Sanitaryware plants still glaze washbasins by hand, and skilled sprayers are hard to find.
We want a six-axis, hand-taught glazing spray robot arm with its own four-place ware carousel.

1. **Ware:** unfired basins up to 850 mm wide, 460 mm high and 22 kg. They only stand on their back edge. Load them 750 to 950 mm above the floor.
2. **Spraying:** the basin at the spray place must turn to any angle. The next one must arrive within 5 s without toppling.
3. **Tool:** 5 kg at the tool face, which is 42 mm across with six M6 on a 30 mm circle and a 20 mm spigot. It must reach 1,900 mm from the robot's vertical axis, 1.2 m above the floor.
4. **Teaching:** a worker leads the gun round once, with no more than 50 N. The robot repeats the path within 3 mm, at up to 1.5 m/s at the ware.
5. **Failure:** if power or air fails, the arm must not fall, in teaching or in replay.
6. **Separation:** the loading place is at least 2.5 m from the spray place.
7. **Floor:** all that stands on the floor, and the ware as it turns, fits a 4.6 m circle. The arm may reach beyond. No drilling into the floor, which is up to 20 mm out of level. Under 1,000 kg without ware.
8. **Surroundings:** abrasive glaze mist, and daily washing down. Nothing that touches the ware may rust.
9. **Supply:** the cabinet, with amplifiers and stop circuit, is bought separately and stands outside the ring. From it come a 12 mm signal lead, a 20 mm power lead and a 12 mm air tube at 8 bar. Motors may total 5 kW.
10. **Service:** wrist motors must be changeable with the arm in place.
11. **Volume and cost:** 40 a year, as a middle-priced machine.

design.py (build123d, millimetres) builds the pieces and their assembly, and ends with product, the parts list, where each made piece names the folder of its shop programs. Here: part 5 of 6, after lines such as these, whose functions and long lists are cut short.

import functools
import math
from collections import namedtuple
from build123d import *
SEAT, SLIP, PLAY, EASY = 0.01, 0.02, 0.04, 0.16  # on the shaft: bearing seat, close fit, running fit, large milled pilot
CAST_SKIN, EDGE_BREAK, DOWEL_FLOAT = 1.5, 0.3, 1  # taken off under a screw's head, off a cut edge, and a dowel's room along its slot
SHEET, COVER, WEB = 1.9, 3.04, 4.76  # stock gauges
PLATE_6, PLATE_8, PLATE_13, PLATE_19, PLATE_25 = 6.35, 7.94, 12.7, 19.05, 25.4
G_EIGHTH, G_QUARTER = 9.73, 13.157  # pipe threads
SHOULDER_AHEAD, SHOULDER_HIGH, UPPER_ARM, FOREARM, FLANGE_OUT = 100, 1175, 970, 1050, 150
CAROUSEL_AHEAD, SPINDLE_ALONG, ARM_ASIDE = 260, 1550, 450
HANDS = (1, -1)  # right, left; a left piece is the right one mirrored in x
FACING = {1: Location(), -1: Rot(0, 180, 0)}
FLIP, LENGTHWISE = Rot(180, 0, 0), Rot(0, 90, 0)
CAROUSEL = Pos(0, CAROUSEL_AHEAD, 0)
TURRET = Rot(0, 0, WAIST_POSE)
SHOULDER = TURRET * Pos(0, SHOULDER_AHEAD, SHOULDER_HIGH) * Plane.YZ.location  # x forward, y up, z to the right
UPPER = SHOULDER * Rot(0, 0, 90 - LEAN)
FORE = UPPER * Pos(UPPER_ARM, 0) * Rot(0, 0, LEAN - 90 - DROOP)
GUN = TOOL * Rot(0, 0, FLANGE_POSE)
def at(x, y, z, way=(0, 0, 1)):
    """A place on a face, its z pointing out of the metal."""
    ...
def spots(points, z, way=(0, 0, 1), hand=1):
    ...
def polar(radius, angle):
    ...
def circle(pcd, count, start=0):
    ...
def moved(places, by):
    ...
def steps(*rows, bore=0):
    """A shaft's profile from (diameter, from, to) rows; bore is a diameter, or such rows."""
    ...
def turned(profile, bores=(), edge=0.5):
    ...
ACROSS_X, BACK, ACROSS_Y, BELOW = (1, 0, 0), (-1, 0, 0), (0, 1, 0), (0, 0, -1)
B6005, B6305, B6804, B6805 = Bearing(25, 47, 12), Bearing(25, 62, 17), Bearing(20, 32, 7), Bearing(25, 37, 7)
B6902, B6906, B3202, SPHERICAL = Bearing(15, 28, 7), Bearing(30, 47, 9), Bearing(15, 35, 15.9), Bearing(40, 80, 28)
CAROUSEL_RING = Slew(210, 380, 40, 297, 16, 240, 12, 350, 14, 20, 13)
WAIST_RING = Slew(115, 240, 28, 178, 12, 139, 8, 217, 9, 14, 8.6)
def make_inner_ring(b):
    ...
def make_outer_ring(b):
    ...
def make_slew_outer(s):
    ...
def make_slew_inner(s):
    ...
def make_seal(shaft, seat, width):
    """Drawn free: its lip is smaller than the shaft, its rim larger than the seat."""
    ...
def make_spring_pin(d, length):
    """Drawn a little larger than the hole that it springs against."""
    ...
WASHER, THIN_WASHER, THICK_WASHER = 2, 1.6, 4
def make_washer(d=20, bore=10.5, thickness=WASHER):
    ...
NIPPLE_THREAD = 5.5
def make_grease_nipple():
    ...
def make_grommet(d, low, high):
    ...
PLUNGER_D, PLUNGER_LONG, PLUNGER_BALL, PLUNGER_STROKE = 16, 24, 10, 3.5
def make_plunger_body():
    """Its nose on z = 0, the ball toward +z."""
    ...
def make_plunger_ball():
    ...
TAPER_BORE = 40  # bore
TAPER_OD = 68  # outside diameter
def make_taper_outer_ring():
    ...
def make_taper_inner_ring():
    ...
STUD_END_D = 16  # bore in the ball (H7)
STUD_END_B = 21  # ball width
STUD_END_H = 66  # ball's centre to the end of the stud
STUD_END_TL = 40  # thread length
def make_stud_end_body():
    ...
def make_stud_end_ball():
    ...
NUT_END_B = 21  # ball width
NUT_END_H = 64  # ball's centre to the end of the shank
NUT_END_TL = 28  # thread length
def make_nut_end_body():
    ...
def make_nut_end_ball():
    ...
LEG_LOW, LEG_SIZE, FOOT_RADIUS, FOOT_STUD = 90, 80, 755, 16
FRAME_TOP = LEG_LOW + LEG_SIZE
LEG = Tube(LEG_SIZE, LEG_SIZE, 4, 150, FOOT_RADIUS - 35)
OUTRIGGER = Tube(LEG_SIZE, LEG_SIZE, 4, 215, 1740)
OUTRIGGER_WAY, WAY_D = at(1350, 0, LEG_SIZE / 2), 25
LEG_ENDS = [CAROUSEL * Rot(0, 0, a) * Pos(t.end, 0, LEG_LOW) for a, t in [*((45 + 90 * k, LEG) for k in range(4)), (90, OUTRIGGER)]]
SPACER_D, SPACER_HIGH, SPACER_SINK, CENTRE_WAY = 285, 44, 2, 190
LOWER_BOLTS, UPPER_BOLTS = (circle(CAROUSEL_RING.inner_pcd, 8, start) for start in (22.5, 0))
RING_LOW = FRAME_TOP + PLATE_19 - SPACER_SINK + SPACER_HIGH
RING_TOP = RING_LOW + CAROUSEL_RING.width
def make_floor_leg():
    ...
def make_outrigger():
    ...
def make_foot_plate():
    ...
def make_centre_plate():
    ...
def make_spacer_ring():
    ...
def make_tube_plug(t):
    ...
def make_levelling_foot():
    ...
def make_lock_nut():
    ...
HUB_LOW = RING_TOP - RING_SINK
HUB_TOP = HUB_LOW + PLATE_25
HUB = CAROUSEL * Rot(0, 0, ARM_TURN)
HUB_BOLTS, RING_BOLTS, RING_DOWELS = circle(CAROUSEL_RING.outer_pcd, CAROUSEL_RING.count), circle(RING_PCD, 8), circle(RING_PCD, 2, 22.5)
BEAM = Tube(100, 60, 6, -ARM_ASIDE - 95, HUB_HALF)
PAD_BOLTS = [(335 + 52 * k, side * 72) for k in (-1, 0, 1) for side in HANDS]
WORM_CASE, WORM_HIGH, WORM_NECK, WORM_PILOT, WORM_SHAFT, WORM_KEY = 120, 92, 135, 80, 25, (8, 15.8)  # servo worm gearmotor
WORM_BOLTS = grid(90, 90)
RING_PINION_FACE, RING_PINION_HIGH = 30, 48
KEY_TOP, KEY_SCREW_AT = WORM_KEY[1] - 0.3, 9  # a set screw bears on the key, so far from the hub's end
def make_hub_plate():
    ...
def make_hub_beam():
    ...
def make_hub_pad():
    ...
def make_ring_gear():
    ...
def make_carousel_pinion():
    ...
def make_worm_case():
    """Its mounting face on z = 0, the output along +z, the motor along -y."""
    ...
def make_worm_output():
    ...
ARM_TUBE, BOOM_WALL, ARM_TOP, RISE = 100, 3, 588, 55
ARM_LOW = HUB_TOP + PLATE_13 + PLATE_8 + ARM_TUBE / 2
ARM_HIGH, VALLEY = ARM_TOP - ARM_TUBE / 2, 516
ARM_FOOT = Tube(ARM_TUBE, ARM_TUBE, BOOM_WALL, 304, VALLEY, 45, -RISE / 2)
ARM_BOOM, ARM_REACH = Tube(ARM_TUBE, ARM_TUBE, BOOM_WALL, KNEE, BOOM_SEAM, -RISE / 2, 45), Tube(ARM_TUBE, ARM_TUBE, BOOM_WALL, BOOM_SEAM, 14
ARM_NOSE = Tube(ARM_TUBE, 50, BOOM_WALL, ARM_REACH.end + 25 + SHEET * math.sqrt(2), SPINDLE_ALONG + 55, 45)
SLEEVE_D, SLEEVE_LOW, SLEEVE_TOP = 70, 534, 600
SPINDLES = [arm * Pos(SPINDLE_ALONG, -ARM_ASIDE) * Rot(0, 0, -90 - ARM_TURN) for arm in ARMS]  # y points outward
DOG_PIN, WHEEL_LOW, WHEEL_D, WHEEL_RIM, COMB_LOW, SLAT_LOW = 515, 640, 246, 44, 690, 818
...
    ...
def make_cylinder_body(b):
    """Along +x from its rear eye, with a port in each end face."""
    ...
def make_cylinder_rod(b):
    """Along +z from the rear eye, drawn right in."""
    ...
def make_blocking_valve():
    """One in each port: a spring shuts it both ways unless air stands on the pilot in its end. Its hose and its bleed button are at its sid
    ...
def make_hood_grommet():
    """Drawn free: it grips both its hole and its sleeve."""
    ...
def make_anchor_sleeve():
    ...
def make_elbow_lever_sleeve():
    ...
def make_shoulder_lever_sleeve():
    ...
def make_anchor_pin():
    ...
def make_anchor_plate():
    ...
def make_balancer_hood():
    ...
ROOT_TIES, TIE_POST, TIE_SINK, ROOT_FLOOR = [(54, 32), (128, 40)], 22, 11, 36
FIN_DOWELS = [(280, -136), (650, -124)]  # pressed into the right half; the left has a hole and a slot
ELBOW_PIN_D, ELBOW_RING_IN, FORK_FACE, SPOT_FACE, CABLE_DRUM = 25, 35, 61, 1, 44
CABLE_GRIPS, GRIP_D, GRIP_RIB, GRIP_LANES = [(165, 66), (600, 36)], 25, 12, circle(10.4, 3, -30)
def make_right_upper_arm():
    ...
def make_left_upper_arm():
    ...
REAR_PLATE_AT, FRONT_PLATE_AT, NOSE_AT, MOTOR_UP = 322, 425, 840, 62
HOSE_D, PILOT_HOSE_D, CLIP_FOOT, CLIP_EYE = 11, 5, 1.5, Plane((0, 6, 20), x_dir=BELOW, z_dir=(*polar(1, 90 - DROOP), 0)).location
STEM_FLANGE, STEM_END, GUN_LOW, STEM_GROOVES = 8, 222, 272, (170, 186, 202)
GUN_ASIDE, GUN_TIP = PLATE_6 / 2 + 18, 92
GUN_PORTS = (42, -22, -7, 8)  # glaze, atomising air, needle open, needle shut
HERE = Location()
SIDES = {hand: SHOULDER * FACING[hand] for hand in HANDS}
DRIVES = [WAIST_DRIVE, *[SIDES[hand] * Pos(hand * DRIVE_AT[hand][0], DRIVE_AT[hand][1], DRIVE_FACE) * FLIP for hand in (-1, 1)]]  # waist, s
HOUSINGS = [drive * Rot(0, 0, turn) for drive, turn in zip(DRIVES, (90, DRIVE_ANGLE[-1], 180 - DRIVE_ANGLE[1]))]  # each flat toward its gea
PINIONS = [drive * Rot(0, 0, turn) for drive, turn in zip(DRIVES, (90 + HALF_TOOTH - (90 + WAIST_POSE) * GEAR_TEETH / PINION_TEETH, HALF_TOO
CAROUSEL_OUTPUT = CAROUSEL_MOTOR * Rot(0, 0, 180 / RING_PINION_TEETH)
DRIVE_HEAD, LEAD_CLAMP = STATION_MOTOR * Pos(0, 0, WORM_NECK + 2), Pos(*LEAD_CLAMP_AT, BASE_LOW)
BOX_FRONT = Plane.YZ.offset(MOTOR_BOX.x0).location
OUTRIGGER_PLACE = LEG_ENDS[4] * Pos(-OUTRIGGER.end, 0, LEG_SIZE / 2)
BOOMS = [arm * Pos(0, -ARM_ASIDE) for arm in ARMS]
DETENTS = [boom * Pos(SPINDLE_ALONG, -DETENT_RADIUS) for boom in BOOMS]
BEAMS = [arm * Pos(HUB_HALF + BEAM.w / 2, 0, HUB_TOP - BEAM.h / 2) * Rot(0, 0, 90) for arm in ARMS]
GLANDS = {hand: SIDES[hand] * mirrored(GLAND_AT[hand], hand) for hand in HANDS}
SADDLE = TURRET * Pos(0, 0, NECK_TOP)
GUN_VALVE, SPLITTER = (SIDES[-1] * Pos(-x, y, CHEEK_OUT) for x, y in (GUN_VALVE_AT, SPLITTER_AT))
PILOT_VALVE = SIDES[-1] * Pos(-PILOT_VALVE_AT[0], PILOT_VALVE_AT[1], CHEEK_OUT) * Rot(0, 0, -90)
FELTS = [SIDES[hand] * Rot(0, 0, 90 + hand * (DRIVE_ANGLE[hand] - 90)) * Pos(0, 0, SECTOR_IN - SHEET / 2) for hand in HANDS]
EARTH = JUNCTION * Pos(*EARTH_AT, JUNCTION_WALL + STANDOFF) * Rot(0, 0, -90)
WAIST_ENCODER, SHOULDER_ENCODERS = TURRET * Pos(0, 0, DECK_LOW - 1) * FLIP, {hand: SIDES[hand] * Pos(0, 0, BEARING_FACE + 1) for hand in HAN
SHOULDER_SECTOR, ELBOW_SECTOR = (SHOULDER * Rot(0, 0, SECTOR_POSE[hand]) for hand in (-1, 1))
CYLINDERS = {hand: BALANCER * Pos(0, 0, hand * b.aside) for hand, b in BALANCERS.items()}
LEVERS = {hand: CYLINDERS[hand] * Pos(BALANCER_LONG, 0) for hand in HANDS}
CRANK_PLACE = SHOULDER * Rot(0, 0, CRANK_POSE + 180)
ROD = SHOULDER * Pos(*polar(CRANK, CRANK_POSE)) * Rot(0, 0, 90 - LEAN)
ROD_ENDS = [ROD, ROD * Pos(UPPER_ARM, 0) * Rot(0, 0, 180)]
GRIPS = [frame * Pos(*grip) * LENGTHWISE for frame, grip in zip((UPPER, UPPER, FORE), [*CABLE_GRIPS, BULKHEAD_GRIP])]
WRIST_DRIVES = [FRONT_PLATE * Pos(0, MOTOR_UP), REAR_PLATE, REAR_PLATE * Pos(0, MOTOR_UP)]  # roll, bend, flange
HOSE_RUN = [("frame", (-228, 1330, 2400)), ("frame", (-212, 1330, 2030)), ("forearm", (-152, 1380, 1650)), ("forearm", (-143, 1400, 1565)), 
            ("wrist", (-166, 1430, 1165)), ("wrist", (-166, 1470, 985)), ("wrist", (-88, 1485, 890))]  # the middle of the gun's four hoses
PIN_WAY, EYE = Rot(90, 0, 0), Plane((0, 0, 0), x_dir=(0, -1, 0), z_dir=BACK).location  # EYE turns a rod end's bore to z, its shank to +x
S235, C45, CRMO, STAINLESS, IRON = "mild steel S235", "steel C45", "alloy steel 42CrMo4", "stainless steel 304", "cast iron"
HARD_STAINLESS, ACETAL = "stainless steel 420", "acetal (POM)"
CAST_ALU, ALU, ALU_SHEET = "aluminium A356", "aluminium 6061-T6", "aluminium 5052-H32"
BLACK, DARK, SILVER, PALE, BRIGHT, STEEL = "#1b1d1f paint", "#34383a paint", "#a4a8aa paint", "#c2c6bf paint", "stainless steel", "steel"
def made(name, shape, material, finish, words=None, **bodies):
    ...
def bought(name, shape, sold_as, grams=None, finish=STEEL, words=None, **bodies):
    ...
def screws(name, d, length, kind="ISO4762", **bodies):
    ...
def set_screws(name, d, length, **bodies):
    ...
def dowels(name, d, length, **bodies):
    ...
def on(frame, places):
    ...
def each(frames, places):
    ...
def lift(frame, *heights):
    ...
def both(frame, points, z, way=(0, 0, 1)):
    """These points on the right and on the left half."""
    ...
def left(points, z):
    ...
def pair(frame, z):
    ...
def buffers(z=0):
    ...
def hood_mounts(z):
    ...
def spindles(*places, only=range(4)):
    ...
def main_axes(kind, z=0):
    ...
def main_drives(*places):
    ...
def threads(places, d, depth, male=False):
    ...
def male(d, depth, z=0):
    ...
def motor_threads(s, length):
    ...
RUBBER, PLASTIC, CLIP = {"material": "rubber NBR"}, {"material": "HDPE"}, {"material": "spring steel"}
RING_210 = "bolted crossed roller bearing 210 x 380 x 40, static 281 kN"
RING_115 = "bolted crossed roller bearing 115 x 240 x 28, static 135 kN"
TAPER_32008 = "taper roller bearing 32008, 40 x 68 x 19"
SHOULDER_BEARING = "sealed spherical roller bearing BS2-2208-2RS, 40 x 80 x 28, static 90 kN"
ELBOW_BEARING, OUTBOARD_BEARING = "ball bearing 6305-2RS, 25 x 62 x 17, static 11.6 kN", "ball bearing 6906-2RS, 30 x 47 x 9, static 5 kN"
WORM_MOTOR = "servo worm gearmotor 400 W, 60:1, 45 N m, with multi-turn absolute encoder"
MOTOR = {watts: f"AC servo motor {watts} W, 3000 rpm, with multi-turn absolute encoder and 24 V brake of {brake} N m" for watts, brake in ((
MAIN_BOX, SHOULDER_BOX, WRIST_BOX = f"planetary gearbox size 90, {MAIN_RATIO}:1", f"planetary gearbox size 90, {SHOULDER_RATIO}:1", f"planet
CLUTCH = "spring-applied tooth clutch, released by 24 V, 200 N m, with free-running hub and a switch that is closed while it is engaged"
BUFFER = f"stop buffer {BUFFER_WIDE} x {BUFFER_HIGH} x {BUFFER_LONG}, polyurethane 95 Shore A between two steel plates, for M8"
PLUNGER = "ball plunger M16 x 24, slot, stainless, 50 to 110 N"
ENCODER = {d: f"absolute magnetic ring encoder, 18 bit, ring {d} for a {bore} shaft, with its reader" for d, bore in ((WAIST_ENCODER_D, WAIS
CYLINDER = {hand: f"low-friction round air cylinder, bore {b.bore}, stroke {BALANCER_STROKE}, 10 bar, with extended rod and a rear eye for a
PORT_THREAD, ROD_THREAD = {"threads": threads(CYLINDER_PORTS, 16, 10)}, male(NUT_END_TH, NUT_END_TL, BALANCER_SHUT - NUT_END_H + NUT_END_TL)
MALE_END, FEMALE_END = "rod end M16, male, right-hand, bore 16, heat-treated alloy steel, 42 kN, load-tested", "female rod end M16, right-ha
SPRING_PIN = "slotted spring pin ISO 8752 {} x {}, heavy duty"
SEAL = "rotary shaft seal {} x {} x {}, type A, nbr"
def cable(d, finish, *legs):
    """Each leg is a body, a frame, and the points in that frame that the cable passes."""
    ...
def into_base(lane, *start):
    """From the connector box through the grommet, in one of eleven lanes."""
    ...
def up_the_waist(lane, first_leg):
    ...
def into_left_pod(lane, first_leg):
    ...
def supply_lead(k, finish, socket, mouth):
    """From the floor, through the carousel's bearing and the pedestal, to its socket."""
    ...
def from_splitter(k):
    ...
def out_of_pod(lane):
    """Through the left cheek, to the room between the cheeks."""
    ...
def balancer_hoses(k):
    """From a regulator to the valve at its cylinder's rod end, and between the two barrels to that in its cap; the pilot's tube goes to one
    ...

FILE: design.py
def up_the_arm(k, start):
    """Through the three grips, with a bow of slack before the elbow."""
    z, wrap = 9 * (k - 1), CABLE_DRUM / 2 + 4.2
    gripped = lambda body, n: (body, GRIPS[n], *[(*GRIP_LANES[k], along) for along in (-GRIP_RIB, GRIP_RIB)])
    return [*up_the_waist(4 + k, into_base(4 + k, start)), ("turret", SHOULDER, (-95, -60, z)), ("upper arm", UPPER, (-25, 42, z), (20, 43, z), (ROOT_TIES[0][0], 52, z), (90, 63.5, z)),
            gripped("upper arm", 0), ("upper arm", UPPER, (380, 58, z)), gripped("upper arm", 1), ("upper arm", UPPER, (680, 58, z + 26), (750, 78, z + 54), (820, 62, z + 30), (900, 36, z + 3), (UPPER_ARM, wrap, z)),
            ("forearm", FORE, (*polar(wrap, 146), z), (*polar(wrap, 108), z), (36, 40, z)), gripped("forearm", 2)]


def hose_place(k):
    """A place on the bundle of hoses, its z pointing up the run."""
    before, here, after = (Vector(HOSE_RUN[min(max(n, 0), len(HOSE_RUN) - 1)][1]) for n in (k - 1, k, k + 1))
    way = sum((step.normalized() for step in (before - here, here - after) if step.length), Vector())
    return TURRET * Plane(here, x_dir=Vector(ACROSS_Y).cross(way), z_dir=way).location


def down_to_gun(first, aside, port):
    return [*[(body, hose_place(k), aside) for k, (body, _) in enumerate(HOSE_RUN)][first:], ("flange", GUN, *[(GUN_ASIDE, GUN_PORTS[port], GUN_LOW + z) for z in (75, 34)])]

def list_of_cables():
    power, signal, air, black, blue, grey = (-10, -88.3, 42), (-70, -88.3, 42), (50, -90, 52), "black rubber", "blue plastic", "grey plastic"
    inputs, terminal, signals, encoder, trunk, sensor = ((BOARD_AT[0] + x, BOARD_AT[1] + y, 34) for x, y in ((-26, -48), (13, -48), (-10, 22), (-40, 44), (0, 44), (38, 44)))
    plug = lambda s, length: (s.frame / 2 + 8, 0, 30 - s.length - length)
    main_plug, roll_plug, wrist_plug = plug(SERVO_750, MAIN_GEARBOX), plug(SERVO_400, WRIST_GEARBOX), plug(SERVO_200, WRIST_GEARBOX)
    ahead = lambda p, by: (p[0] + by, p[1], p[2])
    outlet = JUNCTION * JUNCTION_OUTLET
    hose = lambda k: cable(HOSE_D, "#3f9c92 plastic", *down_to_gun(0, (HOSE_D * (k - 0.5), 0), k))
    pilot = lambda k, dz: cable(PILOT_HOSE_D, "white plastic", ("turret", GUN_VALVE, *[(19 * k - 9.5, y, z) for y, z in ((13.5, 9), (28, 16))]), ("turret", SHOULDER, (-70, 112, -168), (-150, 100 - 6 * k, -172)), out_of_pod(4 + k),
                                ("turret", SHOULDER, (-196, 115 + dz / 2, -106), (-130, 176 + dz / 2, -104), (-20, 190 + dz / 2, -100), (110, 168 + dz / 2, -90)), ("turret", TURRET, (-66, 330, 1330)),
                                ("upper arm", TURRET, (-82, 440 + dz, 1460), (-112, 485 + dz, 1640), (-170, 520 + dz / 2, 1700 - dz / 2)), ("forearm", TURRET, (-205, 640, 1733 - dz), (-195, 880, 1748 - dz), (-160, 1200, 1728 - dz), (-150, 1335, 1700 - dz)),
                                *down_to_gun(2, (0, (HOSE_D + 1) * (0.5 - k)), 2 + k))
    to_reader = lambda hand: ("turret", SIDES[hand] * READER, (35, 0, 14), (17, 0, 6))
    return [
        cable(45, "#2c3032 plastic", ("turret", GLANDS[-1], (0, 0, 9), (0, 0, 40)), ("turret", TURRET, (-248, -327, 1322), (-245, -436, 1291), (-225, -509, 1196), (-180, -522, 1088), (-110, -508, 973), (-45, -501, 916), (30, -490, 903),
              (95, -469, 932), (140, -424, 990), (170, -329, 1066), (178, -235, 1102)), ("turret", GLANDS[1], (0, 0, 40), (0, 0, 9))),
        cable(45, "#2c3032 plastic", ("frame", outlet, (0, 0, 9), (0, 0, 60)), ("frame", HERE, (240, -410, 740), (140, -505, 757), (30, -548, 764), (-90, -560, 765), (-228, -540, 745), (-295, -470, 693), (-319, -330, 606), (-308, -215, 535)), ("frame", MOTOR_BOX_INLET, (0, 0, 30), (0, 0, -6))),
        hose(0), hose(1), pilot(0, 0), pilot(1, 16),
        cable(4, "#9ab82e plastic", ("frame", JUNCTION, power, (30, -42, 42), (80, -30, 26)), ("frame", EARTH, (33, 0, 2), (17.8, 0, 2))),  # protective earth
        cable(8, black, ("frame", JUNCTION, power, (-40, -35, 44)), ("frame", outlet, (0, 0, -25), (0, 0, 5))),  # carousel motor, before and after the conduit
        cable(8, black, ("frame", MOTOR_BOX_INLET, (0, 0, -8), (0, 0, -50)), ("frame", CAROUSEL_MOTOR, (25, -260, -46), (25, -210, -46))),
        cable(8, black, into_base(7, power), ("frame", HERE, (120, 40, 600), (0, CAROUSEL_AHEAD - 60, 500), (0, CAROUSEL_AHEAD - 50, 400), (0, CAROUSEL_AHEAD, 190), (0, CAROUSEL_AHEAD + 100, 130), (0, 480, 130), (0, 600, 130), (0, 1480, 130), (0, 1570, 128), (0, 1610, 165), (12, 1625, 222)),
              ("frame", STATION_MOTOR, (25, -210, -46))),
        cable(8, black, into_base(8, power), ("frame", HERE, (150, -75, 620)), ("frame", WAIST_DRIVE, ahead(main_plug, 40), main_plug)),
        cable(6, grey, ("frame", JUNCTION, signal, (-50, -50, 42), inputs)),  # 24 V, teach key and enabling switch
        cable(6, grey, ("frame", JUNCTION, signal, (-66, -40, 52), (-45, 20, 52), signals)),  # encoders, set-points, valves and watch
        cable(6, grey, into_base(9, terminal), ("frame", WAIST_DRIVE, (110, 40, -30), (55, 0, -5))),
        cable(4.5, grey, into_base(10, encoder, (-32, 48, 56), (20, -20, 56)), ("frame", HERE, (160, -10, 662), (100, 100, 655)), ("frame", WAIST_READER, (50, 0, 28), (17, 0, 6))),
        cable(6.5, grey, ("frame", JUNCTION, sensor, (60, 50, 52), (72, -10, 48)), ("frame", JUNCTION * SENSOR_INLET, (0, 0, -12), (0, 0, 30)), ("frame", HOLDER_SENSOR, (-14, -22, 38), (-10, -52, 20), (0, -40, SENSOR_DEEP / 2), (0, -15, SENSOR_DEEP / 2))),
        cable(8, black, *into_left_pod(0, into_base(0, power)), ("turret", SHOULDER, (-190, -100, -195), (-228, -72, -265), (-252, -30, -330)), ("turret", DRIVES[1], ahead(main_plug, 14), main_plug)),
        cable(8, black, *into_left_pod(1, into_base(1, power)), ("turret", SHOULDER, (-215, -70, -215), (-252, 20, -245)), ("turret", GLANDS[-1], (0, 0, -25), (0, 0, 5))),
        cable(8, black, ("turret", GLANDS[1], (0, 0, 5), (0, 0, -30)), ("turret", DRIVES[2], (-30, 75, -35), (25, 47, -45), (52, 20, -90), (54, 0, -140), (48, 0, main_plug[2] + 15))),
        cable(8, grey, *into_left_pod(2, into_base(2, trunk, (2, 52, 58), (40, -12, 60))), ("turret", SHOULDER, (-172, -108, -162), (-145, -92, -152)), ("turret", SPLITTER, (77.5, 0, SPLITTER_THICK / 2))),
        cable(4.5, grey, from_splitter(3), ("turret", SHOULDER, (-115, -72, -180), (-165, -68, -168), (-180, -55, -160))),  # shoulder clutch
        cable(4.5, grey, from_splitter(0), ("turret", SHOULDER, (38, -42, -176), (54, 20, -172), (28, 74, -164)), to_reader(-1)),
        *[cable(4.5, grey, from_splitter(k), ("turret", SHOULDER, (-125, -100 + x / 3, -186), (-215, -80 + x / 3, -212), (-256, 20, -245 + x)), ("turret", GLANDS[-1], (x, 0, -25), (x, 0, 5))) for k, x in ((7, 9), (6, -9))],  # into the conduit
        cable(4.5, grey, ("turret", GLANDS[1], (9, 0, 5), (9, 0, -30)), ("turret", DRIVES[2], (0, 85, -14), (0, 66, -6), (0, 55, -5))),  # elbow clutch
        cable(4.5, grey, ("turret", GLANDS[1], (-9, 0, 5), (-9, 0, -30)), ("turret", SHOULDER, (-120, 20, 172), (-55, 50, 170), (-30, 82, 165)), to_reader(1)),
        *[cable(4.5, grey, from_splitter(k), ("turret", SHOULDER, *way, (*top, -235), (*top, -CHEEK_OUT - 90)))
          for k, top, way in zip((1, 5), REGULATORS, ([(-92, 30, -184), (-100, 105, -195), (-140, 128, -230)], [(-120, -88, -187), (-245, -76, -228)]))],
        cable(4.5, grey, from_splitter(2), ("turret", SHOULDER, (-78, -15, -178), (-98, 60, -168), (-104, 110, -158)), ("turret", GUN_VALVE, (92, 28, 16), (76, 27.5, VALVE_THICK / 2))),
        cable(4.5, grey, from_splitter(4), ("turret", SHOULDER, (25, -96, -172), (50, -90, -150)), ("turret", PILOT_VALVE, (68, 27.5, VALVE_THICK / 2))),
        cable(12, black, ("frame", JUNCTION, air, (42, -58, 52), (*AIR_WAY, 18), (*AIR_WAY, -26)), ("frame", HERE, (150, -120, 630), (95, -235, 585)), ("frame", REAR * RECEIVER_WAYS[0], (0, 0, -45), (0, 0, PORT_OUT - 22))),
        cable(12, black, ("frame", REAR * RECEIVER_WAYS[1], (0, 0, PORT_OUT - 22), (0, 0, -45)), *into_left_pod(3, ("frame", HERE, (-90, -230, 570), (-70, -95, 560), (90, -90, 565))), ("turret", SHOULDER, (-200, -108, -178), (-250, -78, -186), (-274, -59, -186))),
        cable(12, black, ("turret", SHOULDER, (-298, -11, -205), (-285, 55, -205), (-240, 72, -232), (-185, 76, -222), (-180, 107, -200))),  # on to the second regulator
        supply_lead(0, grey, SIGNAL_SOCKET, 35), supply_lead(1, black, POWER_SOCKET, 39), supply_lead(2, blue, AIR_INLET, 25),
        cable(6, blue, ("turret", SHOULDER, (-156, 118, -155), (-125, 110, -155), (-92, 92, -158), (-62, 62, -152)), ("turret", GUN_VALVE, (2, -28, 12), (0, -13.5, VALVE_THICK / 2))),
        cable(6, blue, ("turret", GUN_VALVE, (2, -28, 12)), ("turret", SHOULDER, (0, 70, -134), (55, 66, -134), (98, 34, -136)), ("turret", PILOT_VALVE, (-8, -26, 10), (0, -13.5, VALVE_THICK / 2))),  # and on to the pilot valve
        *balancer_hoses(0), *balancer_hoses(1),
        cable(8, black, *up_the_arm(0, power), ("forearm", FORE, (118, 36, -22), (142, 10, -38)), ("forearm", WRIST_DRIVES[1], (38, 0, wrist_plug[2] - 15))),
        cable(8, black, *up_the_arm(1, power), ("forearm", FORE, (118, 60, -16), (144, 62, -38)), ("forearm", WRIST_DRIVES[2], (38, 0, wrist_plug[2] - 15))),
        cable(8, black, *up_the_arm(2, power), ("forearm", FORE, (118, 44, 20), (152, 28, 43), (REAR_PLATE_AT, 24, 44), (FRONT_PLATE_AT, 24, 44), (480, 45, 42)), ("forearm", WRIST_DRIVES[0], (38, 0, roll_plug[2] + 15))),
    ]


if __name__ == "__main__":
    assembly = Compound(children=[
        *made("Centre plate", make_centre_plate(), S235, BLACK, frame=CAROUSEL * Pos(0, 0, FRAME_TOP)),  # Centre plate
        *made("Floor leg", make_floor_leg(), S235, BLACK, frame=[end * Pos(-LEG.end, 0, LEG_SIZE / 2) for end in LEG_ENDS[:4]]),  # Floor leg
        *made("Outrigger", make_outrigger(), S235, PALE, frame=OUTRIGGER_PLACE),  # Outrigger
        *bought("Way grommet", make_grommet(WAY_D, -OUTRIGGER.wall - 2, 0), "rubber grommet for a 25 mm hole", 4, "black rubber", RUBBER, frame=OUTRIGGER_PLACE * OUTRIGGER_WAY),  # Way grommet
        *made("Foot plate", make_foot_plate(), S235, BLACK, frame=each(LEG_ENDS, [Pos(0, 0, -PLATE_19)])),  # Foot plate
        *bought("Leg plug", make_tube_plug(LEG), "ribbed tube plug for square tube 80 x 80", 35, "black plastic", PLASTIC, frame=each(LEG_ENDS, [Pos(0, 0, LEG_SIZE / 2) * LENGTHWISE])),  # Leg plug
        *bought("Levelling foot", make_levelling_foot(), "levelling foot M16 x 150, base 80, 800 kg", 520, BRIGHT, male(FOOT_STUD, 150, 185), frame=each(LEG_ENDS, [Pos(FOOT_RADIUS - LEG.end, 0, -LEG_LOW)])),  # Levelling foot
        *bought("Foot nut", make_lock_nut(), "ISO4035 M16", frame=each(LEG_ENDS, [Pos(FOOT_RADIUS - LEG.end, 0)])),  # Foot nut
        *made("Spacer ring", make_spacer_ring(), S235, DARK, frame=[CAROUSEL * Pos(0, 0, RING_LOW - SPACER_HIGH) * Rot(0, 0, 22.5), CAROUSEL * Pos(0, 0, RING_TOP + SPACER_HIGH) * FLIP]),  # Spacer ring
        *bought("Carousel inner ring", make_slew_inner(CAROUSEL_RING), RING_210, 8500, words={"threads": threads(spots(circle(CAROUSEL_RING.inner_pcd, 16), CAROUSEL_RING.width), 12, CAROUSEL_RING.width)}, frame=CAROUSEL * Pos(0, 0, RING_LOW)),  # Carousel inner ring
        *bought("Carousel outer ring", make_slew_outer(CAROUSEL_RING), RING_210, 11895, carousel=HUB * Pos(0, 0, RING_TOP) * FLIP),  # Carousel outer ring
        *screws("Frame screw", 12, 90, frame=on(CAROUSEL, spots(LOWER_BOLTS, FRAME_TOP, BELOW))),  # Frame screw
        *screws("Hub screw", 12, 45, carousel=on(HUB, spots(HUB_BOLTS, RING_LOW + CAROUSEL_RING.sink, BELOW))),  # Hub screw
        *made("Hub plate", make_hub_plate(), S235, PALE, carousel=HUB * Pos(0, 0, HUB_LOW)),  # Hub plate
        *made("Hub beam", make_hub_beam(), S235, PALE, carousel=BEAMS),  # Hub beam
        *bought("Beam plug", make_tube_plug(BEAM), "ribbed tube plug for rectangular tube 100 x 60", 33, "grey plastic", PLASTIC, carousel=each(BEAMS, [Pos(BEAM.start, 0) * Rot(0, -90, 0)])),  # Beam plug
        *made("Hub pad", make_hub_pad(), S235, PALE, carousel=each(BOOMS, [Pos(0, 0, HUB_TOP)])),  # Hub pad
        *made("Ring gear", make_ring_gear(), C45, STEEL, carousel=CAROUSEL * Pos(0, 0, HUB_TOP)),  # Ring gear
        *dowels("Ring gear dowel", 10, 40, carousel=on(CAROUSEL, spots(RING_DOWELS, HUB_TOP - 20))),  # Ring gear dowel
        *screws("Ring gear screw", 8, 40, carousel=on(CAROUSEL, spots(RING_BOLTS, HUB_TOP + PLATE_25))),  # Ring gear screw
        *made("Pedestal floor", make_pedestal_floor(), S235, DARK, frame=CAROUSEL * Pos(0, 0, DRUM_LOW - PLATE_19)),  # Pedestal floor
        *made("Pedestal drum", make_pedestal_drum(), S235, DARK, frame=CAROUSEL * Pos(0, 0, DRUM_LOW)),  # Pedestal drum
        *made("Pedestal plate", make_pedestal_plate(), S235, DARK, frame=Pos(0, 0, BASE_LOW - PLATE_19)),  # Pedestal plate
        *made("Box lug", make_box_lug(), S235, DARK, frame=BOX_FRONT * Pos(0, 0, SHEET)),  # Box lug
        *made("Guard lid", make_guard_lid(), S235, DARK, frame=GUARD * Pos(0, 0, GUARD_HIGH)),  # Guard lid
        *made("Guard skirt", make_guard_skirt(), S235, DARK, frame=GUARD),  # Guard skirt
        *bought("Lead grommet", make_grommet(LEAD_WAY_D, -PLATE_19, 0), "rubber grommet for a 63 mm hole", 15, "black rubber", RUBBER, frame=Pos(*LEAD_WAY, BASE_LOW)),  # Lead grommet
        *bought("Lead clamp", make_lead_clamp(), "split cable clamp block for leads of 12, 20 and 12 mm", 60, "black plastic", {"material": "PA6"}, frame=LEAD_CLAMP),  # Lead clamp
        *screws("Lead clamp screw", 6, 45, frame=on(LEAD_CLAMP, spots(LEAD_CLAMP_SCREWS, LEAD_CLAMP_HIGH))),  # Lead clamp screw
        *screws("Pedestal screw", 12, 90, frame=on(CAROUSEL, spots(UPPER_BOLTS, DRUM_LOW))),  # Pedestal screw
        *bought("Worm gearmotor", make_worm_case(), WORM_MOTOR, 6700, "grey paint", frame=[CAROUSEL_MOTOR, STATION_MOTOR]),  # Worm gearmotor
        *bought("Worm output shaft", make_worm_output(), WORM_MOTOR, 340, carousel_pinion=CAROUSEL_OUTPUT, drive_head=STATION_MOTOR),  # Worm output shaft
        *screws("Gearmotor screw", 8, 110, frame=on(CAROUSEL_MOTOR, spots(WORM_BOLTS, -WORM_HIGH, BELOW))),  # Gearmotor screw
        *screws("Station screw", 8, 100, frame=on(STATION_MOTOR, spots(WORM_BOLTS, 0))),  # Station screw
        *set_screws("Key screw", 6, 8, **{body: shaft * at(KEY_TOP + 8, 0, WORM_NECK + 2 + KEY_SCREW_AT, ACROSS_X) for body, shaft in (("carousel_pinion", CAROUSEL_OUTPUT), ("drive_head", STATION_MOTOR))}),  # Key screw
        *made("Carousel pinion", make_carousel_pinion(), C45, STEEL, carousel_pinion=CAROUSEL_OUTPUT * Pos(0, 0, WORM_NECK + 2 + RING_PINION_HIGH) * FLIP),  # Carousel pinion
        *made("Motor box", make_motor_box(), STAINLESS, BRIGHT, frame=HERE),  # Motor box
        *made("Motor box front", make_motor_box_front(), STAINLESS, BRIGHT, frame=BOX_FRONT),  # Motor box front
        *made("Motor box back", make_motor_box_back(), STAINLESS, BRIGHT, frame=Plane.YZ.offset(MOTOR_BOX.x1 - SHEET).location),  # Motor box back
        *screws("Motor box screw", 6, 12, "ISO7380", frame=MOTOR_BOX_SCREWS + on(BOX_FRONT, spots(BOX_LUG_SCREWS, 0, BELOW))),  # Motor box screw
        *bought("Conduit grommet", make_grommet(INLET_D, -6, 0), "rubber grommet for a 50 mm hole", 7, "black rubber", RUBBER, frame=MOTOR_BOX_INLET),  # Conduit grommet
        *made("Drive plate", make_drive_plate(), S235, BLACK, frame=STATION * Pos(0, 0, FRAME_TOP)),  # Drive plate
        *made("Drive box", make_drive_box(), STAINLESS, BRIGHT, frame=STATION),  # Drive box
        *made("Drive box side", make_drive_box_side(), STAINLESS, BRIGHT, frame=[STATION * Plane.YZ.offset(x).location for x in (DRIVE_BOX.x0, DRIVE_BOX.x1 - SHEET)]),  # Drive box side
        *screws("Drive box screw", 6, 12, "ISO7380", frame=on(STATION * Pos(0, 0, FRAME_TOP), moved(DRIVE_PLATE_EDGE, SHEET))),  # Drive box screw
        *made("Drive hub", make_drive_hub(), ALU, "aluminium", drive_head=DRIVE_HEAD),  # Drive hub
        *made("Drive head", make_drive_head(), ACETAL, "#d4d6cc plastic", head_float=DRIVE_HEAD),  # Drive head
        *bought("Head pin", make_spring_pin(6, HEAD_PIN_LONG), SPRING_PIN.format(6, HEAD_PIN_LONG) + ", stainless", 6, BRIGHT, head_float=on(DRIVE_HEAD, moved(HEAD_HOLES[0].places, -HEAD_PIN_LONG / 2 - 1))),  # Head pin
        *made("Arm plate", make_arm_plate(), STAINLESS, BRIGHT, carousel=each(BOOMS, [Pos(0, 0, HUB_TOP + PLATE_13)])),  # Arm plate
        *made("Arm foot", make_arm_foot(), STAINLESS, BRIGHT, carousel=each(BOOMS, [Pos(0, 0, ARM_LOW)])),  # Arm foot
        *made("Arm riser", make_arm_riser(), STAINLESS, BRIGHT, carousel=each(BOOMS, [Pos(VALLEY, 0, ARM_LOW) * Rot(0, -RISE, 0)])),  # Arm riser
        *made("Arm boom", make_arm_boom(), STAINLESS, BRIGHT, carousel=each(BOOMS, [Pos(0, 0, ARM_HIGH)])),  # Arm boom
        *made("Arm reach", make_arm_reach(), STAINLESS, BRIGHT, carousel=each(BOOMS, [Pos(0, 0, ARM_HIGH)])),  # Arm reach
        *made("Arm cap", make_arm_cap(), STAINLESS, BRIGHT, carousel=each(BOOMS, [Pos(ARM_FOOT.start, 0, ARM_LOW) * Rot(0, -45, 0), Pos(ARM_REACH.end, 0, ARM_HIGH) * Rot(0, 135, 0)])),  # Arm cap
        *made("Arm nose", make_arm_nose(), STAINLESS, BRIGHT, carousel=each(BOOMS, [Pos(0, 0, ARM_TOP - ARM_NOSE.h / 2)])),  # Arm nose
        *bought("Nose plug", make_tube_plug(ARM_NOSE), "ribbed tube plug for rectangular tube 100 x 50", 28, "grey plastic", PLASTIC, carousel=each(BOOMS, [Pos(ARM_NOSE.end, 0, ARM_TOP - ARM_NOSE.h / 2) * LENGTHWISE])),  # Nose plug
        *made("Spindle sleeve", make_spindle_sleeve(), STAINLESS, BRIGHT, carousel=SPINDLES),  # Spindle sleeve
        *made("Detent lug", make_detent_lug(), STAINLESS, BRIGHT, carousel=each(DETENTS, [Pos(0, 0, ARM_TOP - ARM_NOSE.h)])),  # Detent lug
        *bought("Detent plunger", make_plunger_body(), PLUNGER, 29, BRIGHT, male(PLUNGER_D, PLUNGER_LONG), carousel=each(DETENTS, [Pos(0, 0, DETENT_NOSE) * FLIP])),  # Detent plunger
        *bought("Detent ball", make_plunger_ball(), PLUNGER, 4, BRIGHT, **{f"detent_{k + 1}": place * Pos(0, 0, DETENT_BALL_AT) for k, place in enumerate(DETENTS)}),  # Detent ball
        *bought("Arm washer", make_washer(), "ISO7089 M10", finish=BRIGHT, carousel=each(BOOMS, spots(PAD_BOLTS, HUB_TOP + PLATE_13 + PLATE_8))),  # Arm washer
        *screws("Arm screw", 10, 20, carousel=each(BOOMS, spots(PAD_BOLTS, HUB_TOP + PLATE_13 + PLATE_8 + WASHER))),  # Arm screw
        *bought("Spindle outer ring", make_outer_ring(B6005), "BEARING 6005", carousel=each(SPINDLES, lift(HERE, SLEEVE_LOW, SLEEVE_TOP - B6005.width))),  # Spindle outer ring
        *bought("Spindle inner ring", make_inner_ring(B6005), "BEARING 6005", **spindles(*lift(HERE, SLEEVE_LOW, SLEEVE_TOP - B6005.width))),  # Spindle inner ring
        *made("Ware spindle", make_ware_spindle(), STAINLESS, BRIGHT, **spindles(HERE)),  # Ware spindle
        *made("Slinger", make_slinger(), STAINLESS, BRIGHT, **spindles(HERE)),  # Slinger
        *made("Wheel web", make_wheel_web(), STAINLESS, BRIGHT, **spindles(Pos(0, 0, WHEEL_LOW))),  # Wheel web
        *made("Wheel rim", make_wheel_rim(), STAINLESS, BRIGHT, **spindles(Pos(0, 0, WHEEL_LOW))),  # Wheel rim
        *made("Holder comb", make_holder_comb(), STAINLESS, BRIGHT, **spindles(Pos(0, PLATE_13 / 2) * PIN_WAY)),  # Holder comb
        *made("Holder slat", make_holder_slat(), STAINLESS, BRIGHT, **spindles(*[Pos(x, 0, SLAT_LOW + SLAT.h / 2) * Rot(0, 0, 90) for x in SLAT_X])),  # Holder slat
        *made("Drive dog", make_drive_dog(), STAINLESS, BRIGHT, **spindles(HERE)),  # Drive dog
        *made("Drip disc", make_drip_disc(), HARD_STAINLESS, BRIGHT, **spindles(Pos(0, 0, DRIP_LOW))),  # Drip disc
        *screws("Drip disc screw", 5, 10, "ISO7380", **spindles(*spots(DRIP_SCREWS, DRIP_LOW + COVER))),  # Drip disc screw
        *bought("Dog pin", make_spring_pin(6, 70), SPRING_PIN.format(6, 70), 10, **spindles(Pos(0, 0, DOG_PIN) * PIN_WAY)),  # Dog pin
        *bought("Washbasin", make_washbasin(), "unfired ceramic washbasin, 850 wide", 22000, "#dfe2d2 paint", {"prop": True, "material": "ceramic"}, **spindles(Pos(0, 0, SLAT_LOW + SLAT.h), only=(0, 3))),  # Washbasin
        *made("Base", make_base(), IRON, BLACK, frame=HERE),  # Base
        *screws("Anchor screw", 16, 130, frame=spots(ANCHOR_BOLTS, SILL)),  # Anchor screw
        *screws("Bonding screw", 6, 10, "ISO7380", frame=BOND_SCREW),  # Bonding screw
        *made("Deck", make_deck(), S235, BLACK, frame=Pos(0, 0, DECK_LOW)),  # Deck
        *made("Base top", make_base_top(), CAST_ALU, DARK, frame=HERE),  # Base top
        *screws("Deck screw", 10, 50, frame=spots(DECK_BOLTS, LEDGE - 11)),  # Deck screw
        *screws("Ledge screw", 10, 25, frame=spots(LEDGE_SCREWS, LEDGE - 11)),  # Ledge screw
        *screws("Lug screw", 12, 16, frame=moved(LUG_PLUGS, -LUG_SINK)),  # Lug screw
        *made("Rear cover", make_rear_cover(), CAST_ALU, BLACK, frame=REAR),  # Rear cover
        *screws("Rear cover screw", 6, 16, frame=on(REAR, spots(COVER_SCREWS, COVER_SEAT))),  # Rear cover screw
        *bought("Air receiver", make_air_receiver(), "stainless air receiver 5 litres, 16 bar, with feet, drain port and gauge port", 3600, BRIGHT, {"threads": threads([DRAIN_PORT], G_QUARTER, 11) + threads([GAUGE_PORT], G_EIGHTH, 11)}, frame=RECEIVER),  # Air receiver
        *bought("Dump valve", make_dump_valve(), "mini ball valve G1/4, male to female, lockable T handle, 15 bar", 55, "nickel", male(G_QUARTER, 9), frame=RECEIVER * DRAIN_PORT),  # Dump valve
        *bought("Receiver gauge", make_gauge(), "air pressure gauge 0 to 16 bar, 40 mm dial, G1/8 stem at its back", 60, "black paint", male(G_EIGHTH, 8), frame=RECEIVER * GAUGE_PORT),  # Receiver gauge
        *screws("Receiver screw", 6, 16, frame=on(REAR, spots(RECEIVER_SCREWS, COVER_DEEP + RECEIVER_FOOT))),  # Receiver screw
        *made("Connector box", make_connector_box(), CAST_ALU, BLACK, frame=JUNCTION),  # Connector box

        *screws("Connector box screw", 6, 16, frame=on(JUNCTION, spots(JUNCTION_SCREWS, JUNCTION_WALL))),  # Connector box screw
        *bought("Grommet", make_grommet(GROMMET_D, -14, JUNCTION_WALL), "rubber grommet for a 40 mm hole", 8, "black rubber", RUBBER, frame=JUNCTION * Pos(*JUNCTION_WAY)),  # Grommet
        *bought("Hose grommet", make_grommet(AIR_WAY_D, -JUNCTION_WALL, 0), "rubber grommet for an 18 mm hole", 2, "black rubber", RUBBER, frame=[*on(REAR, RECEIVER_WAYS), JUNCTION * Pos(*AIR_WAY, JUNCTION_WALL)]),  # Hose grommet
        *made("Clutch board", make_clutch_board(), "FR4", "green", frame=JUNCTION * Pos(*BOARD_AT, JUNCTION_WALL + STANDOFF)),  # Clutch board
        *screws("Board screw", 3, 8, frame=on(JUNCTION, spots(JUNCTION_BOSSES, JUNCTION_WALL + STANDOFF + BOARD_THICK))),  # Board screw
        *bought("Earth lug", make_ring_terminal(), "insulated cable lug for an M5 screw and a 2.5 mm2 wire", 0.85, "tin", {"material": "copper"}, frame=EARTH),  # Earth lug
        *screws("Earth screw", 5, 8, frame=EARTH * Pos(0, 0, LUG_THICK)),  # Earth screw
        *made("Connector lid", make_connector_lid(), ALU_SHEET, BLACK, frame=JUNCTION * Pos(0, 0, JUNCTION_DEEP)),  # Connector lid
        *screws("Connector lid screw", 5, 12, "ISO7380", frame=on(JUNCTION, spots(LID_SCREWS, JUNCTION_DEEP + COVER))),  # Connector lid screw
        *bought("Signal socket", make_fitting(32, 44, 38, 36, 0), "keyed circular connector M32, panel socket for the signal lead, 61 poles, 60 V, 7.5 A", 140, "nickel", male(32, 8), frame=JUNCTION * SIGNAL_SOCKET * Pos(0, 0, -0.6)),  # Signal socket
        *bought("Power socket", make_fitting(40, 50, 46, 40, 0), "keyed circular connector M40, panel socket for the supply lead, 52 poles, earth first, 250 V, 13 A", 210, "nickel", male(40, 8), frame=JUNCTION * POWER_SOCKET * Pos(0, 0, -0.6)),  # Power socket
        *bought("Air inlet", make_fitting(20, 28, 20, 26, 10), "bulkhead push-in fitting M20, for 12 mm tube", 45, "nickel", male(20, 8), frame=JUNCTION * AIR_INLET * Pos(0, 0, -0.6)),  # Air inlet
        *bought("Sensor gland", make_fitting(20, 28, 24, 27, 6.5), "cable gland M20 x 1.5 for 6 to 12 mm, nylon, IP68", 13, "grey plastic", {"material": "PA6", **male(20, 8)}, frame=JUNCTION * SENSOR_INLET * Pos(0, 0, -0.6)),  # Sensor gland
        *bought("Holder sensor", make_holder_sensor(), "laser distance sensor 24 V, 0.2 to 2 m, 1 mm, window output, with a lens hood, IP67", 90, "black plastic", frame=HOLDER_SENSOR),  # Holder sensor
        *screws("Sensor screw", 4, 30, frame=on(HOLDER_SENSOR, spots(SENSOR_SCREWS, SENSOR_DEEP))),  # Sensor screw
        *bought("Conduit gland", make_conduit_gland(), "conduit gland M36 for 45 mm conduit", 70, "grey plastic", {"material": "PA6", **male(36, 8)}, frame=JUNCTION * JUNCTION_OUTLET * Pos(0, 0, -0.6), turret=[GLANDS[hand] for hand in HANDS]),  # Conduit gland
        *bought("Waist outer ring", make_slew_outer(WAIST_RING), RING_115, 3971, frame=Pos(0, 0, WAIST_LOW) * Rot(0, 0, 15)),  # Waist outer ring
        *bought("Waist inner ring", make_slew_inner(WAIST_RING), RING_115, 2829, words={"threads": threads(spots(WAIST_BOLTS, WAIST_RING.width), 8, WAIST_RING.width)}, turret=TURRET * Pos(0, 0, WAIST_LOW)),  # Waist inner ring
        *screws("Waist bearing screw", 8, 35, frame=spots(circle(WAIST_RING.outer_pcd, WAIST_RING.count, 15), WAIST_TOP - WAIST_RING.sink)),  # Waist bearing screw
        *bought("Buffer core", make_buffer_layer(BUFFER_PLATE, 9), BUFFER, 23, **buffers()),  # Buffer core
        *bought("Buffer", make_buffer_layer(BUFFER_BLOCK, BUFFER_BORE), BUFFER, 47, "black rubber", {"material": "TPU"}, **buffers(BUFFER_PLATE)),  # Buffer
        *bought("Buffer cap", make_buffer_layer(BUFFER_PLATE, BUFFER_BORE), BUFFER, 21, **buffers(BUFFER_PLATE + BUFFER_BLOCK)),  # Buffer cap
        *screws("Buffer screw", 8, 16, **buffers(BUFFER_PLATE)),  # Buffer screw
        *made("Waist gear", make_waist_gear(), C45, STEEL, turret=TURRET),  # Waist gear
        *made("Stop dog", make_stop_dog(), S235, STEEL, turret=TURRET * Pos(0, 0, GEAR_LOW - PLATE_25)),  # Stop dog
        *screws("Stop dog screw", 12, 50, turret=on(TURRET, spots(STOP_DOG_SCREWS, GEAR_TOP))),  # Stop dog screw
        *made("Stop block", make_stop_block(), S235, BLACK, frame=WAIST_STOPS),  # Stop block
        *bought("Stop pad", make_stop_pad(), "polyurethane buffer block 40 x 25 x 45, 95 Shore A, with an M8 insert", 60, "black rubber", {"material": "TPU", "threads": threads([STOP_PAD_THREAD], 8, 10)}, frame=WAIST_STOPS),  # Stop pad
        *screws("Stop pad screw", 8, 30, "ISO7380", frame=each(WAIST_STOPS, STOP_BLOCK_HOLES[0].places)),  # Stop pad screw
        *made("Waist hub", make_waist_hub(), S235, STEEL, turret=TURRET),  # Waist hub
        *bought("Waist encoder ring", make_encoder_ring(WAIST_ENCODER_D, WAIST_ENCODER_BORE), ENCODER[WAIST_ENCODER_D], 650, words={"threads": threads([ring_screw(WAIST_ENCODER_BORE)], 4, 8)}, turret=WAIST_ENCODER),  # Waist encoder ring
        *bought("Waist encoder reader", make_encoder_reader(), ENCODER[WAIST_ENCODER_D], 20, "black plastic", frame=WAIST_READER),  # Waist encoder reader
        *screws("Reader screw", 3, 18, frame=on(WAIST_READER, spots(READER_SCREWS, 12)), turret=each(on(SHOULDER, [FACING[h] * READER for h in HANDS]), spots(READER_SCREWS, 12))),  # Reader screw
        *made("Cone", make_cone(), CAST_ALU, DARK, frame=HERE),  # Cone
        *screws("Cone screw", 6, 20, frame=spots(CONE_SCREWS, BASE_TOP + CONE_FLANGE)),  # Cone screw
        *made("Neck", make_neck(), S235, SILVER, turret=TURRET),  # Neck
        *bought("V-ring", make_v_ring(), "V-ring seal with long collar, for a 176 mm shaft", 70, "black rubber", RUBBER, turret=TURRET),  # V-ring
        *screws("Neck screw", 8, 90, turret=on(TURRET, spots(WAIST_BOLTS, NECK_LOW + NECK_FLANGE))),  # Neck screw
        *bought("Clutch field", make_clutch_field(), CLUTCH, 1500, **main_drives(HERE)),  # Clutch field
        *bought("Clutch rotor", make_clutch_rotor(), CLUTCH, 650, **main_axes("pinion")),  # Clutch rotor
        *bought("Clutch armature", make_clutch_armature(), CLUTCH, 730, **main_axes("pinion")),  # Clutch armature
        *made("Drive pinion", make_drive_pinion(), CRMO, STEEL, **main_axes("pinion")),  # Drive pinion
        *made("Pinion housing", make_pinion_housing(), S235, STEEL, frame=HOUSINGS[0], turret=HOUSINGS[1:]),  # Pinion housing
        *bought("Grease nipple", make_grease_nipple(), "straight grease nipple M6 with a cone head", 3, "zinc steel", male(6, NIPPLE_THREAD), frame=HOUSINGS[0] * NIPPLE_AT, turret=each(HOUSINGS[1:], [NIPPLE_AT])),  # Grease nipple
        *bought("Outboard outer ring", make_outer_ring(B6906), OUTBOARD_BEARING, 30, **main_drives(Pos(0, 0, OUTBOARD))),  # Outboard outer ring
        *bought("Outboard inner ring", make_inner_ring(B6906), OUTBOARD_BEARING, 20, **main_axes("pinion", OUTBOARD)),  # Outboard inner ring
        *bought("Main gearbox", make_main_gearbox(), MAIN_BOX, 2900, words={"threads": motor_threads(SERVO_750, MAIN_GEARBOX)}, frame=DRIVES[0], turret=DRIVES[2]),  # Main gearbox
        *bought("Main gearbox output", make_main_output(), MAIN_BOX, 420, waist_pinion=PINIONS[0], elbow_pinion=PINIONS[2]),  # Main gearbox output
        *bought("Main gearbox input", make_gearbox_input(SERVO_750), MAIN_BOX, 200, waist_rotor=PINIONS[0] * Pos(0, 0, -MAIN_GEARBOX), elbow_rotor=PINIONS[2] * Pos(0, 0, -MAIN_GEARBOX)),  # Main gearbox input
        *bought("Shoulder gearbox", make_main_gearbox(), SHOULDER_BOX, 2900, words={"threads": motor_threads(SERVO_750, MAIN_GEARBOX)}, turret=DRIVES[1]),  # Shoulder gearbox
        *bought("Shoulder gearbox output", make_main_output(), SHOULDER_BOX, 420, shoulder_pinion=PINIONS[1]),  # Shoulder gearbox output
        *bought("Shoulder gearbox input", make_gearbox_input(SERVO_750), SHOULDER_BOX, 200, shoulder_rotor=PINIONS[1] * Pos(0, 0, -MAIN_GEARBOX)),  # Shoulder gearbox input
        *screws("Main drive screw", 8, 35, **main_drives(*spots(DRIVE_BOLTS, -22, BELOW))),  # Main drive screw
        *bought("Main motor", make_servo_case(SERVO_750), MOTOR[750], 3150, "black paint", **main_drives(Pos(0, 0, -MAIN_GEARBOX))),  # Main motor
        *bought("Main motor shaft", make_servo_shaft(SERVO_750), MOTOR[750], 135, **main_axes("rotor", -MAIN_GEARBOX)),  # Main motor shaft
        *screws("Main motor screw", 6, 16, **main_drives(*spots(circle(SERVO_750.pcd, 4, 45), -MAIN_GEARBOX - SERVO_FLANGE, BELOW))),  # Main motor screw
        *made("Saddle", make_saddle(), CAST_ALU, SILVER, turret=SADDLE),  # Saddle
        *screws("Saddle screw", 8, 30, turret=on(SADDLE, SADDLE_SCREWS)),  # Saddle screw
        *made("Right cheek", make_right_cheek(), CAST_ALU, BLACK, turret=SIDES[1]),  # Right cheek
        *made("Left cheek", make_left_cheek(), CAST_ALU, BLACK, turret=SIDES[-1]),  # Left cheek
        *made("Right gear case", make_right_gear_case(), "PA12", BLACK, turret=SIDES[1]),  # Right gear case
        *made("Left gear case", make_left_gear_case(), "PA12", BLACK, turret=SIDES[-1]),  # Left gear case
        *screws("Gear case screw", 4, 10, turret=both(SHOULDER, CASE_SCREWS, CHEEK_IN - CASE_EAR, BELOW)),  # Gear case screw
        *bought("Felt strip", make_felt_strip(), f"self-adhesive wool felt sealing strip {FELT_WIDE} x {FELT}, oiled", 5, "grey felt", {"material": "felt"}, turret=FELTS),  # Felt strip
        *screws("Cheek screw", 12, 35, turret=both(SHOULDER, SADDLE_BOLTS, CHEEK_OUT)),  # Cheek screw
        *dowels("Cheek dowel", 10, 30, turret=both(SHOULDER, SADDLE_DOWELS, CHEEK_PAD - DOWEL_DEEP + 0.5)),  # Cheek dowel
        *made("Tie bar", make_tie_bar(), S235, BLACK, turret=SHOULDER * Pos(*TIE_AT)),  # Tie bar
        *screws("Tie bar screw", 12, 35, turret=both(SHOULDER, [TIE_AT], CHEEK_OUT)),  # Tie bar screw
        *bought("Cheek grommet", make_grommet(HOSE_WAY_D, CHEEK_IN - CHEEK_OUT, 0), "rubber grommet for a 32 mm hole", 5, "black rubber", RUBBER, turret=left([HOSE_WAY], CHEEK_OUT)),  # Cheek grommet
        *bought("Shoulder outer ring", make_outer_ring(SPHERICAL), SHOULDER_BEARING, 380, turret=pair(SHOULDER, CHEEK_IN)),  # Shoulder outer ring
        *bought("Shoulder inner ring", make_inner_ring(SPHERICAL), SHOULDER_BEARING, 200, crank=SIDES[1] * Pos(0, 0, CHEEK_IN), upper_arm=SIDES[-1] * Pos(0, 0, CHEEK_IN)),  # Shoulder inner ring
        *bought("Shoulder encoder ring", make_encoder_ring(SHOULDER_ENCODER_D, TAPER_BORE), ENCODER[SHOULDER_ENCODER_D], 160, words={"threads": threads([ring_screw(TAPER_BORE)], 4, 8)}, crank=SHOULDER_ENCODERS[1], upper_arm=SHOULDER_ENCODERS[-1]),  # Shoulder encoder ring
        *bought("Shoulder encoder reader", make_encoder_reader(), ENCODER[SHOULDER_ENCODER_D], 20, "black plastic", turret=each(SIDES.values(), [READER])),  # Shoulder encoder reader
        *set_screws("Encoder screw", 4, 6, turret=WAIST_ENCODER * ring_screw(WAIST_ENCODER_BORE, 6), crank=SHOULDER_ENCODERS[1] * ring_screw(TAPER_BORE, 6), upper_arm=SHOULDER_ENCODERS[-1] * ring_screw(TAPER_BORE, 6)),  # Encoder screw
        *bought("Regulator", make_regulator(), "proportional pressure regulator 24 V, two channels, 0 to 9 bar, 1500 l/min, with a switch that opens 0.5 bar off either set-point", 350, "grey plastic", turret=left(REGULATORS, CHEEK_OUT)),  # Regulator
        *screws("Regulator screw", 5, 12, turret=left(REGULATOR_SCREWS, CHEEK_OUT + 4)),  # Regulator screw
        *bought("Gun valve", make_solenoid_valve(-35, 68, GUN_VALVE_FEET), "pneumatic solenoid valve 5/2, G1/8, 24 V DC", 121, "aluminium", turret=GUN_VALVE),  # Gun valve
        *screws("Gun valve screw", 3, 25, turret=left(GUN_VALVE_SCREWS, CHEEK_OUT + VALVE_THICK)),  # Gun valve screw
        *bought("Pilot valve", make_solenoid_valve(-27, 60, PILOT_VALVE_FEET), "pneumatic solenoid valve 3/2, G1/8, 24 V DC, venting while off", 105, "aluminium", turret=PILOT_VALVE),  # Pilot valve
        *screws("Pilot valve screw", 3, 25, turret=left(PILOT_VALVE_SCREWS, CHEEK_OUT + VALVE_THICK)),  # Pilot valve screw
        *bought("Splitter", make_splitter(), "distribution box with eight keyed M12 sockets and a 19-core trunk, 24 V, 4 A", 260, "black plastic", turret=SPLITTER),  # Splitter
        *screws("Splitter screw", 4, 25, turret=left(SPLITTER_SCREWS, CHEEK_OUT + SPLITTER_THICK)),  # Splitter screw
        *made("Lid pillar", make_lid_pillar(), ALU, "aluminium", male(8, PILLAR_THREAD, CHEEK_OUT - 2.5), turret=left(PILLARS, 0)),  # Lid pillar
        *made("Right pod", make_right_pod(), CAST_ALU, BLACK, turret=SIDES[1]),  # Right pod
        *made("Left pod", make_left_pod(), CAST_ALU, BLACK, turret=SIDES[-1]),  # Left pod
        *screws("Pod screw", 6, 20, turret=both(SHOULDER, POD_EARS, CHEEK_OUT + EAR_HIGH - CAST_SKIN)),  # Pod screw
        *made("Side lid", make_side_lid(), CAST_ALU, DARK, turret=SIDES[-1]),  # Side lid
        *screws("Side lid screw", 6, 25, "ISO7380", turret=left(PILLARS, LID_SEAT)),  # Side lid screw
        *made("Anchor plate", make_anchor_plate(), S235, DARK, turret=lift(SHOULDER, CHEEK_PAD - PLATE_8, -CHEEK_PAD)),  # Anchor plate
        *bought("Anchor washer", make_washer(), "ISO7089 M10", turret=both(SHOULDER, ANCHOR_SCREWS, CHEEK_OUT)),  # Anchor washer
        *screws("Anchor plate screw", 10, 25, turret=both(SHOULDER, ANCHOR_SCREWS, CHEEK_OUT + WASHER)),  # Anchor plate screw
        *made("Anchor pin", make_anchor_pin(), CRMO, STEEL, turret=BALANCER),  # Anchor pin
        *made("Anchor sleeve", make_anchor_sleeve(), S235, STEEL, turret=pair(BALANCER, 0)),  # Anchor sleeve
        *made("Elbow lever sleeve", make_elbow_lever_sleeve(), CRMO, STEEL, crank=LEVERS[1] * Pos(0, 0, NUT_END_B / 2)),  # Elbow lever sleeve
        *made("Shoulder lever sleeve", make_shoulder_lever_sleeve(), CRMO, STEEL, upper_arm=LEVERS[-1] * FLIP * Pos(0, 0, NUT_END_B / 2)),  # Shoulder lever sleeve
        *bought("Elbow cylinder", make_cylinder_body(BALANCERS[1]), CYLINDER[1], 2600, "aluminium", PORT_THREAD, right_cylinder=CYLINDERS[1]),  # Elbow cylinder
        *bought("Shoulder cylinder", make_cylinder_body(BALANCERS[-1]), CYLINDER[-1], 3800, "aluminium", PORT_THREAD, left_cylinder=CYLINDERS[-1]),  # Shoulder cylinder
        *bought("Elbow piston", make_cylinder_rod(BALANCERS[1]), CYLINDER[1], 1300, "chrome", ROD_THREAD, right_piston=LEVERS[1] * Pos(-BALANCER_SHUT, 0) * LENGTHWISE),  # Elbow piston
        *bought("Shoulder piston", make_cylinder_rod(BALANCERS[-1]), CYLINDER[-1], 1450, "chrome", ROD_THREAD, left_piston=LEVERS[-1] * Pos(-BALANCER_SHUT, 0) * LENGTHWISE),  # Shoulder piston
        *bought("Blocking valve", make_blocking_valve(), "pilot-operated 2/2 blocking valve M16, for 10 mm tube, shut both ways without pilot air, with a bleed button", 70, "nickel", male(16, 9), right_cylinder=on(CYLINDERS[1], CYLINDER_PORTS), left_cylinder=on(CYLINDERS[-1], CYLINDER_PORTS)),  # Blocking valve
        *bought("Piston rod end", make_nut_end_body(), FEMALE_END, 157, words={"threads": threads([at(0, 0, -NUT_END_H, BELOW)], 16, NUT_END_TL)}, right_piston=LEVERS[1] * Rot(0, 0, 180) * EYE, left_piston=LEVERS[-1] * Rot(0, 0, 180) * EYE),  # Piston rod end
        *bought("Lever ball", make_nut_end_ball(), FEMALE_END, 53, crank=LEVERS[1] * EYE, upper_arm=LEVERS[-1] * EYE),  # Lever ball
        *screws("Elbow lever screw", 16, 55, crank=LEVERS[1] * at(0, 0, -NUT_END_B / 2, BELOW)),  # Elbow lever screw
        *screws("Shoulder lever screw", 16, 70, upper_arm=LEVERS[-1] * Pos(0, 0, NUT_END_B / 2)),  # Shoulder lever screw
        *made("Balancer hood", make_balancer_hood(), CAST_ALU, SILVER, turret=HOOD),  # Balancer hood
        *bought("Hood grommet", make_hood_grommet(), f"rubber top-hat bush for a {HOOD_GROMMET_D} mm hole, bore 10", 1, "black rubber", RUBBER, **hood_mounts(HOOD_HALF)),  # Hood grommet
        *bought("Hood sleeve", make_washer(10, 6.4, HOOD_SLEEVE), f"spacer sleeve 10 x {HOOD_SLEEVE} for M6, stainless", 4.4, BRIGHT, **hood_mounts(CHEEK_PAD)),  # Hood sleeve
        *bought("Hood washer", make_washer(18, 6.4, THIN_WASHER), "large washer ISO7093 M6, 18 x 1.6, stainless", 2.8, BRIGHT, **hood_mounts(CHEEK_PAD + HOOD_SLEEVE)),  # Hood washer
        *screws("Hood screw", 6, 20, "ISO7380", **hood_mounts(CHEEK_PAD + HOOD_SLEEVE + THIN_WASHER)),  # Hood screw
        *made("Elbow sector", make_elbow_sector(), C45, STEEL, crank=ELBOW_SECTOR * Pos(0, 0, SECTOR_IN)),  # Elbow sector
        *made("Shoulder sector", make_shoulder_sector(), C45, STEEL, upper_arm=SHOULDER_SECTOR * Pos(0, 0, -SECTOR_OUT)),  # Shoulder sector
        *made("Elbow disc", make_elbow_disc(), STAINLESS, BRIGHT, crank=ELBOW_SECTOR * Pos(0, 0, DISC_IN)),  # Elbow disc
        *made("Shoulder disc", make_shoulder_disc(), STAINLESS, BRIGHT, upper_arm=SHOULDER_SECTOR * Pos(0, 0, -SECTOR_IN)),  # Shoulder disc
        *screws("Elbow sector screw", 8, 40, crank=on(ELBOW_SECTOR, spots(SECTOR_BOLTS, SECTOR_OUT))),  # Elbow sector screw
        *screws("Shoulder sector screw", 8, 60, upper_arm=on(SHOULDER_SECTOR, spots(SECTOR_BOLTS, -SECTOR_OUT, BELOW))),  # Shoulder sector screw
        *made("Shoulder trunnion", make_shoulder_trunnion(), CRMO, STEEL, upper_arm=SHOULDER_SECTOR * FLIP),  # Shoulder trunnion
        *made("Crank shaft", make_crank_shaft(), CRMO, STEEL, crank=ELBOW_SECTOR),  # Crank shaft
        *bought("Crank key", make_crank_key(), "parallel key DIN6885 A 12 x 8 x 40, steel C45", 28, crank=CRANK_PLACE),  # Crank key
        *made("Crank", make_crank(), CRMO, STEEL, crank=CRANK_PLACE),  # Crank
        *bought("Crank cup", make_taper_outer_ring(), TAPER_32008, 89, upper_arm=each(pair(SHOULDER, CUP_BACK), [FLIP])),  # Crank cup
        *bought("Crank cone", make_taper_inner_ring(), TAPER_32008, 181, crank=each(pair(SHOULDER, CUP_BACK), [FLIP])),  # Crank cone
        *bought("Shim", turned(steps((50, 0, SHIM), bore=TAPER_BORE + 0.1), edge=0), "shim ring 40 x 50 x 1, steel, DIN 988", 5.5, crank=[*pair(SHOULDER, CONE_BACK - SHIM), SIDES[1] * Pos(0, 0, CHEEK_IN - SHIM)], upper_arm=SIDES[-1] * Pos(0, 0, CHEEK_IN - SHIM)),  # Shim
        *made("Seal sleeve", make_seal_sleeve(), STAINLESS, BRIGHT, crank=pair(SHOULDER, 0)),  # Seal sleeve
        *bought("Crank seal", make_seal(50, TAPER_OD, 8), SEAL.format(50, TAPER_OD, 8), 19, "black rubber", RUBBER, upper_arm=pair(SHOULDER, CRANK_SLOT)),  # Crank seal
        *bought("Hub seal", make_seal(45, HUB_PILOT, 8), SEAL.format(45, HUB_PILOT, 8), 14, "black rubber", RUBBER, upper_arm=SHOULDER * Pos(0, 0, HUB_FACE - 8)),  # Hub seal
        *made("Link pin", make_link_pin(), CRMO, STEEL, crank=ROD),  # Link pin
        *made("Link spacer", make_link_spacer(), S235, STEEL, crank=pair(ROD, STUD_END_B / 2)),  # Link spacer
        *set_screws("Link pin screw", 4, 8, crank=CRANK_PLACE * at(-CRANK - (STUD_END_D - SLIP) / 2 - 8, 0, LINK_SCREW_AT, BACK)),  # Link pin screw
        *made("Push rod", make_push_rod(), S235, BLACK, push_rod=ROD * Pos(TIP_TO, 0) * LENGTHWISE),  # Push rod
        *made("Rod tip", make_rod_tip(), S235, BLACK, push_rod=each(ROD_ENDS, [LENGTHWISE])),  # Rod tip
        *bought("Rod nut", make_lock_nut(), "ISO4035 M16", push_rod=each(ROD_ENDS, [LENGTHWISE * Pos(0, 0, TIP_FROM - 8)])),  # Rod nut
        *bought("Push rod end", make_stud_end_body(), MALE_END, 132, words={"threads": threads([at(0, 0, -STUD_END_H, BELOW)], 16, STUD_END_TL, True)}, push_rod=each(ROD_ENDS, [EYE])),  # Push rod end
        *bought("Push rod ball", make_stud_end_ball(), MALE_END, 53, crank=ROD * EYE, forearm=ROD * Pos(UPPER_ARM, 0) * EYE),  # Push rod ball
        *made("Right upper arm", make_right_upper_arm(), CAST_ALU, DARK, upper_arm=UPPER),  # Right upper arm
        *made("Left upper arm", make_left_upper_arm(), CAST_ALU, DARK, upper_arm=UPPER * FACING[-1]),  # Left upper arm

        *dowels("Fin dowel", 6, 16, upper_arm=on(UPPER, spots(FIN_DOWELS, -8))),  # Fin dowel
